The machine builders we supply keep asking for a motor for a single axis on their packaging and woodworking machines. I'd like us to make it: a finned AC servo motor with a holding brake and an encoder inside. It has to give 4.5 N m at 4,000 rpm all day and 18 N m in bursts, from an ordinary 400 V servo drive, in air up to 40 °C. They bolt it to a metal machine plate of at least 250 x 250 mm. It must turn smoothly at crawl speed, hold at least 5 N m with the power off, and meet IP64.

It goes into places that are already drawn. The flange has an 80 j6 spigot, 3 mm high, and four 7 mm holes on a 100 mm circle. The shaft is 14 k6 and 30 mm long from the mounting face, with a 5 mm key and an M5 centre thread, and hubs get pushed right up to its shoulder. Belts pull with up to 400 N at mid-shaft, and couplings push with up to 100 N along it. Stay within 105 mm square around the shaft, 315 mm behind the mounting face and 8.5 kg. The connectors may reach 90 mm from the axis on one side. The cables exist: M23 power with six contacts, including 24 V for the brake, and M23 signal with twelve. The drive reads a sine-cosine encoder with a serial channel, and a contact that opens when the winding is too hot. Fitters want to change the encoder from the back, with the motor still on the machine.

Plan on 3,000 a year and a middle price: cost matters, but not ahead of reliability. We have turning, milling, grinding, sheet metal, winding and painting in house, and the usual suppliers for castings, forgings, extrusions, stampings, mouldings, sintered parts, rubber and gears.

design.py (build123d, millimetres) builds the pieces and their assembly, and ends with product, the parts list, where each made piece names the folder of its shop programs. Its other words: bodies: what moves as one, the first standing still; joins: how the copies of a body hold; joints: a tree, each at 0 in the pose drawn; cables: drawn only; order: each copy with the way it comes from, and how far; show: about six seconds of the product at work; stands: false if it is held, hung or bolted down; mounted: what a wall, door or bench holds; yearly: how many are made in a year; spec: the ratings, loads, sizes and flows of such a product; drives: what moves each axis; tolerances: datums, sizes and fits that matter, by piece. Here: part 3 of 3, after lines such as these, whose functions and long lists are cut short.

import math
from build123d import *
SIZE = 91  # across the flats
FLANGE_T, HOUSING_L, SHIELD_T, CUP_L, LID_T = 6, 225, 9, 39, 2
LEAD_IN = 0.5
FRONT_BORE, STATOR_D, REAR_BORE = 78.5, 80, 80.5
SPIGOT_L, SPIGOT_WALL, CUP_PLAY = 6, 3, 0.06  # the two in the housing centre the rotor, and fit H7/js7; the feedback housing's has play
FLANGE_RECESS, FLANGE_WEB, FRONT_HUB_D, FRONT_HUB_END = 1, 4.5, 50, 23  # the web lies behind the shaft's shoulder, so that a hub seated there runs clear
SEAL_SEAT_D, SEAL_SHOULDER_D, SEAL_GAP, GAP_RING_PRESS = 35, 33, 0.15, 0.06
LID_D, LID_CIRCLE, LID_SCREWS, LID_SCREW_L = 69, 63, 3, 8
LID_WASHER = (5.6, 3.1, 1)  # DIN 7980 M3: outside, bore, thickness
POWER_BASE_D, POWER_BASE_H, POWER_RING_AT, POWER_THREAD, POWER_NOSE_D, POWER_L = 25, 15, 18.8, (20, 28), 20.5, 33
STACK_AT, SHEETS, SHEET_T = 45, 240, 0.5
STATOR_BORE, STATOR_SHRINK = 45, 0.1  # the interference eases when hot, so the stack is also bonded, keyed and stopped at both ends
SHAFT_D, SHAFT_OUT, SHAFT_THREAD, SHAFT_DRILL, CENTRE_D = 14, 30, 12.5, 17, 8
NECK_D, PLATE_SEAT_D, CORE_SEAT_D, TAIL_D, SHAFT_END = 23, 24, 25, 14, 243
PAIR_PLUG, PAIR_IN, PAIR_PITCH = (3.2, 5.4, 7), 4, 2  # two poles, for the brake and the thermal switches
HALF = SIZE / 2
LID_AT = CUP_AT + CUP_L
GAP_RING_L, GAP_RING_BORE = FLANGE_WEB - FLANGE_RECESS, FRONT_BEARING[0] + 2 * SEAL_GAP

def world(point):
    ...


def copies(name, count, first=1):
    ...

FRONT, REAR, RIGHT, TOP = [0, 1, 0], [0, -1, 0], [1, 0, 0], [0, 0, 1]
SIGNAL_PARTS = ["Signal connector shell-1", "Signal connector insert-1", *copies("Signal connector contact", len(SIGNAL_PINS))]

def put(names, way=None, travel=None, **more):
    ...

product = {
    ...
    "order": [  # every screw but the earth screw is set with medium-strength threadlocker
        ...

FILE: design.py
        {"group": "drive end", "steps": [
            put("Flange shield-1"),
            put(["Front bearing outer ring-1", "Front bearing inner ring-1"], REAR, 20),
            put("Bore circlip-1", REAR, 10),
            put("Front O-ring-1", REAR, 20),
            put("@rotor", REAR, 60),
            put("Shaft circlip-1", FRONT, 40),
            put("Gap ring-1", FRONT, 40)]},
        put("@drive end", FRONT, 240),
        put(copies("Shield screw", 4), FRONT, 25),
        {"group": "rear end", "steps": [
            put("Rear shield-1"),
            put("Brake dowel-1", FRONT, 10),
            put("Wave washer-1", FRONT, 20),
            put("Rear O-ring-1", FRONT, 10),
            put("Rear O-ring-2", REAR, 10),
            put(["Brake body-1", "Brake disc-1"], FRONT, 20),
            put(copies("Brake screw", 3), REAR, 30)]},
        put("@rear end", REAR, 55),  # the leads are passed through the crescent, and the shaft is turned until the splines mesh
        put(copies("Shield screw", 4, 5), REAR, 25),
        put("Brake plug-1", REAR, 15),
        put("Earth terminal-1", REAR, 10),
        put("Earth washer-1", REAR, 10),
        put("Earth screw-1", REAR, 20),
        put(["Encoder body-1", "Encoder shaft-1"], REAR, 15),
        put("Encoder screw-1", REAR, 50),
        put(copies("Spring plate screw", 2), REAR, 35),
        put("Thermal socket-1", REAR, 10),
        {"group": "signal connector", "steps": [put(SIGNAL_PARTS), put("Flange O-ring-2", [-1, 0, 0], 5), put("Barrel O-ring-2", RIGHT, 20)]},
        {"group": "feedback end", "steps": [
            put("Feedback housing-1"),
            put("Lead bush-2", RIGHT, 10),
            put("@signal connector", RIGHT, 10),  # its two plugs go in through the bush, and are laid out through the lid's opening
            put(copies("Connector screw", 4, 5), RIGHT, 40)]},
        put("@feedback end", REAR, 40),
        put(copies("Lug screw", 4), REAR, 50),
        put("Encoder plug-1", REAR, 15),
        put("Thermal plug-1", path=[[0, 0, PAIR_IN + 1], [0, -15, 0]]),
        put("Lid gasket-1", REAR, 5),
        put("Lid-1", REAR, 10),
        put(copies("Lid washer", LID_SCREWS), REAR, 5),
        put(copies("Lid screw", LID_SCREWS), REAR, 12),
        put("Warning label-1", REAR, 5),
        put("Rating plate-1", RIGHT, 5),
        put("Output key-1", TOP, 10),
        put("Protective cap-1", RIGHT, 20),  # for transport; the drive's feedback cable takes its place
    ],
    "show": [{"move": {"shaft": 90}, "seconds": 0.8}, {"move": {"shaft": 180}, "seconds": 0.8}, {"move": {"shaft": 1260}, "seconds": 2.4, "steady": True}, {"move": {"shaft": 0}, "seconds": 2}],
    "stands": False,
    "mounted": ["Flange shield-1"],

    "tolerances": {
        "Flange shield": {"features": [
            {"at": [FRONT_BORE / 2, 0, FLANGE_T + SPIGOT_L - 2 * LEAD_IN], "size": "js7"},
            {"at": [SEAL_SEAT_D / 2, 0, FLANGE_RECESS + GAP_RING_L / 2], "size": "H7"}]},
        "Rear shield": {"features": [{"at": [REAR_BORE / 2, 0, 2 * LEAD_IN - SPIGOT_L], "size": "js7"}]},
        "Gap ring": {"features": [{"at": [(SEAL_SEAT_D + GAP_RING_PRESS) / 2, 0, GAP_RING_L / 2], "size": "h7"}]},
        "Stator lamination": {"features": [{"at": [0, (STATOR_D + STATOR_SHRINK) / 2, SHEET_T / 2], "size": [-0.05, 0.05]}]},
        "Rotor lamination": {"features": [{"at": [0, CORE_SEAT_D / 2, SHEET_T / 2], "size": [0, 0.065]}]},
    },
    "spec": {
        "size": [HALF + HALF + POWER_L, SHAFT_OUT + LID_AT + LID_T + LID_WASHER[2] + 3, SIZE],
        "grams": 7300,
        "volts": 400,
        "watts": 1880,  # at the shaft
        "ip": 64,
        "mates": [["Flange shield-1", "PCD 100"], ["Shaft-1", "M5"]],
        "loads": [{"on": "Shaft-1", "newtons": 400, "way": [0, 0, -1], "at": world((0, 0, -SHAFT_OUT / 2))}, {"on": "Shaft-1", "newtons": 100, "way": REAR, "at": world((0, 0, -SHAFT_OUT))},
                  {"joint": "shaft", "newton_metres": 18}],
    },
}
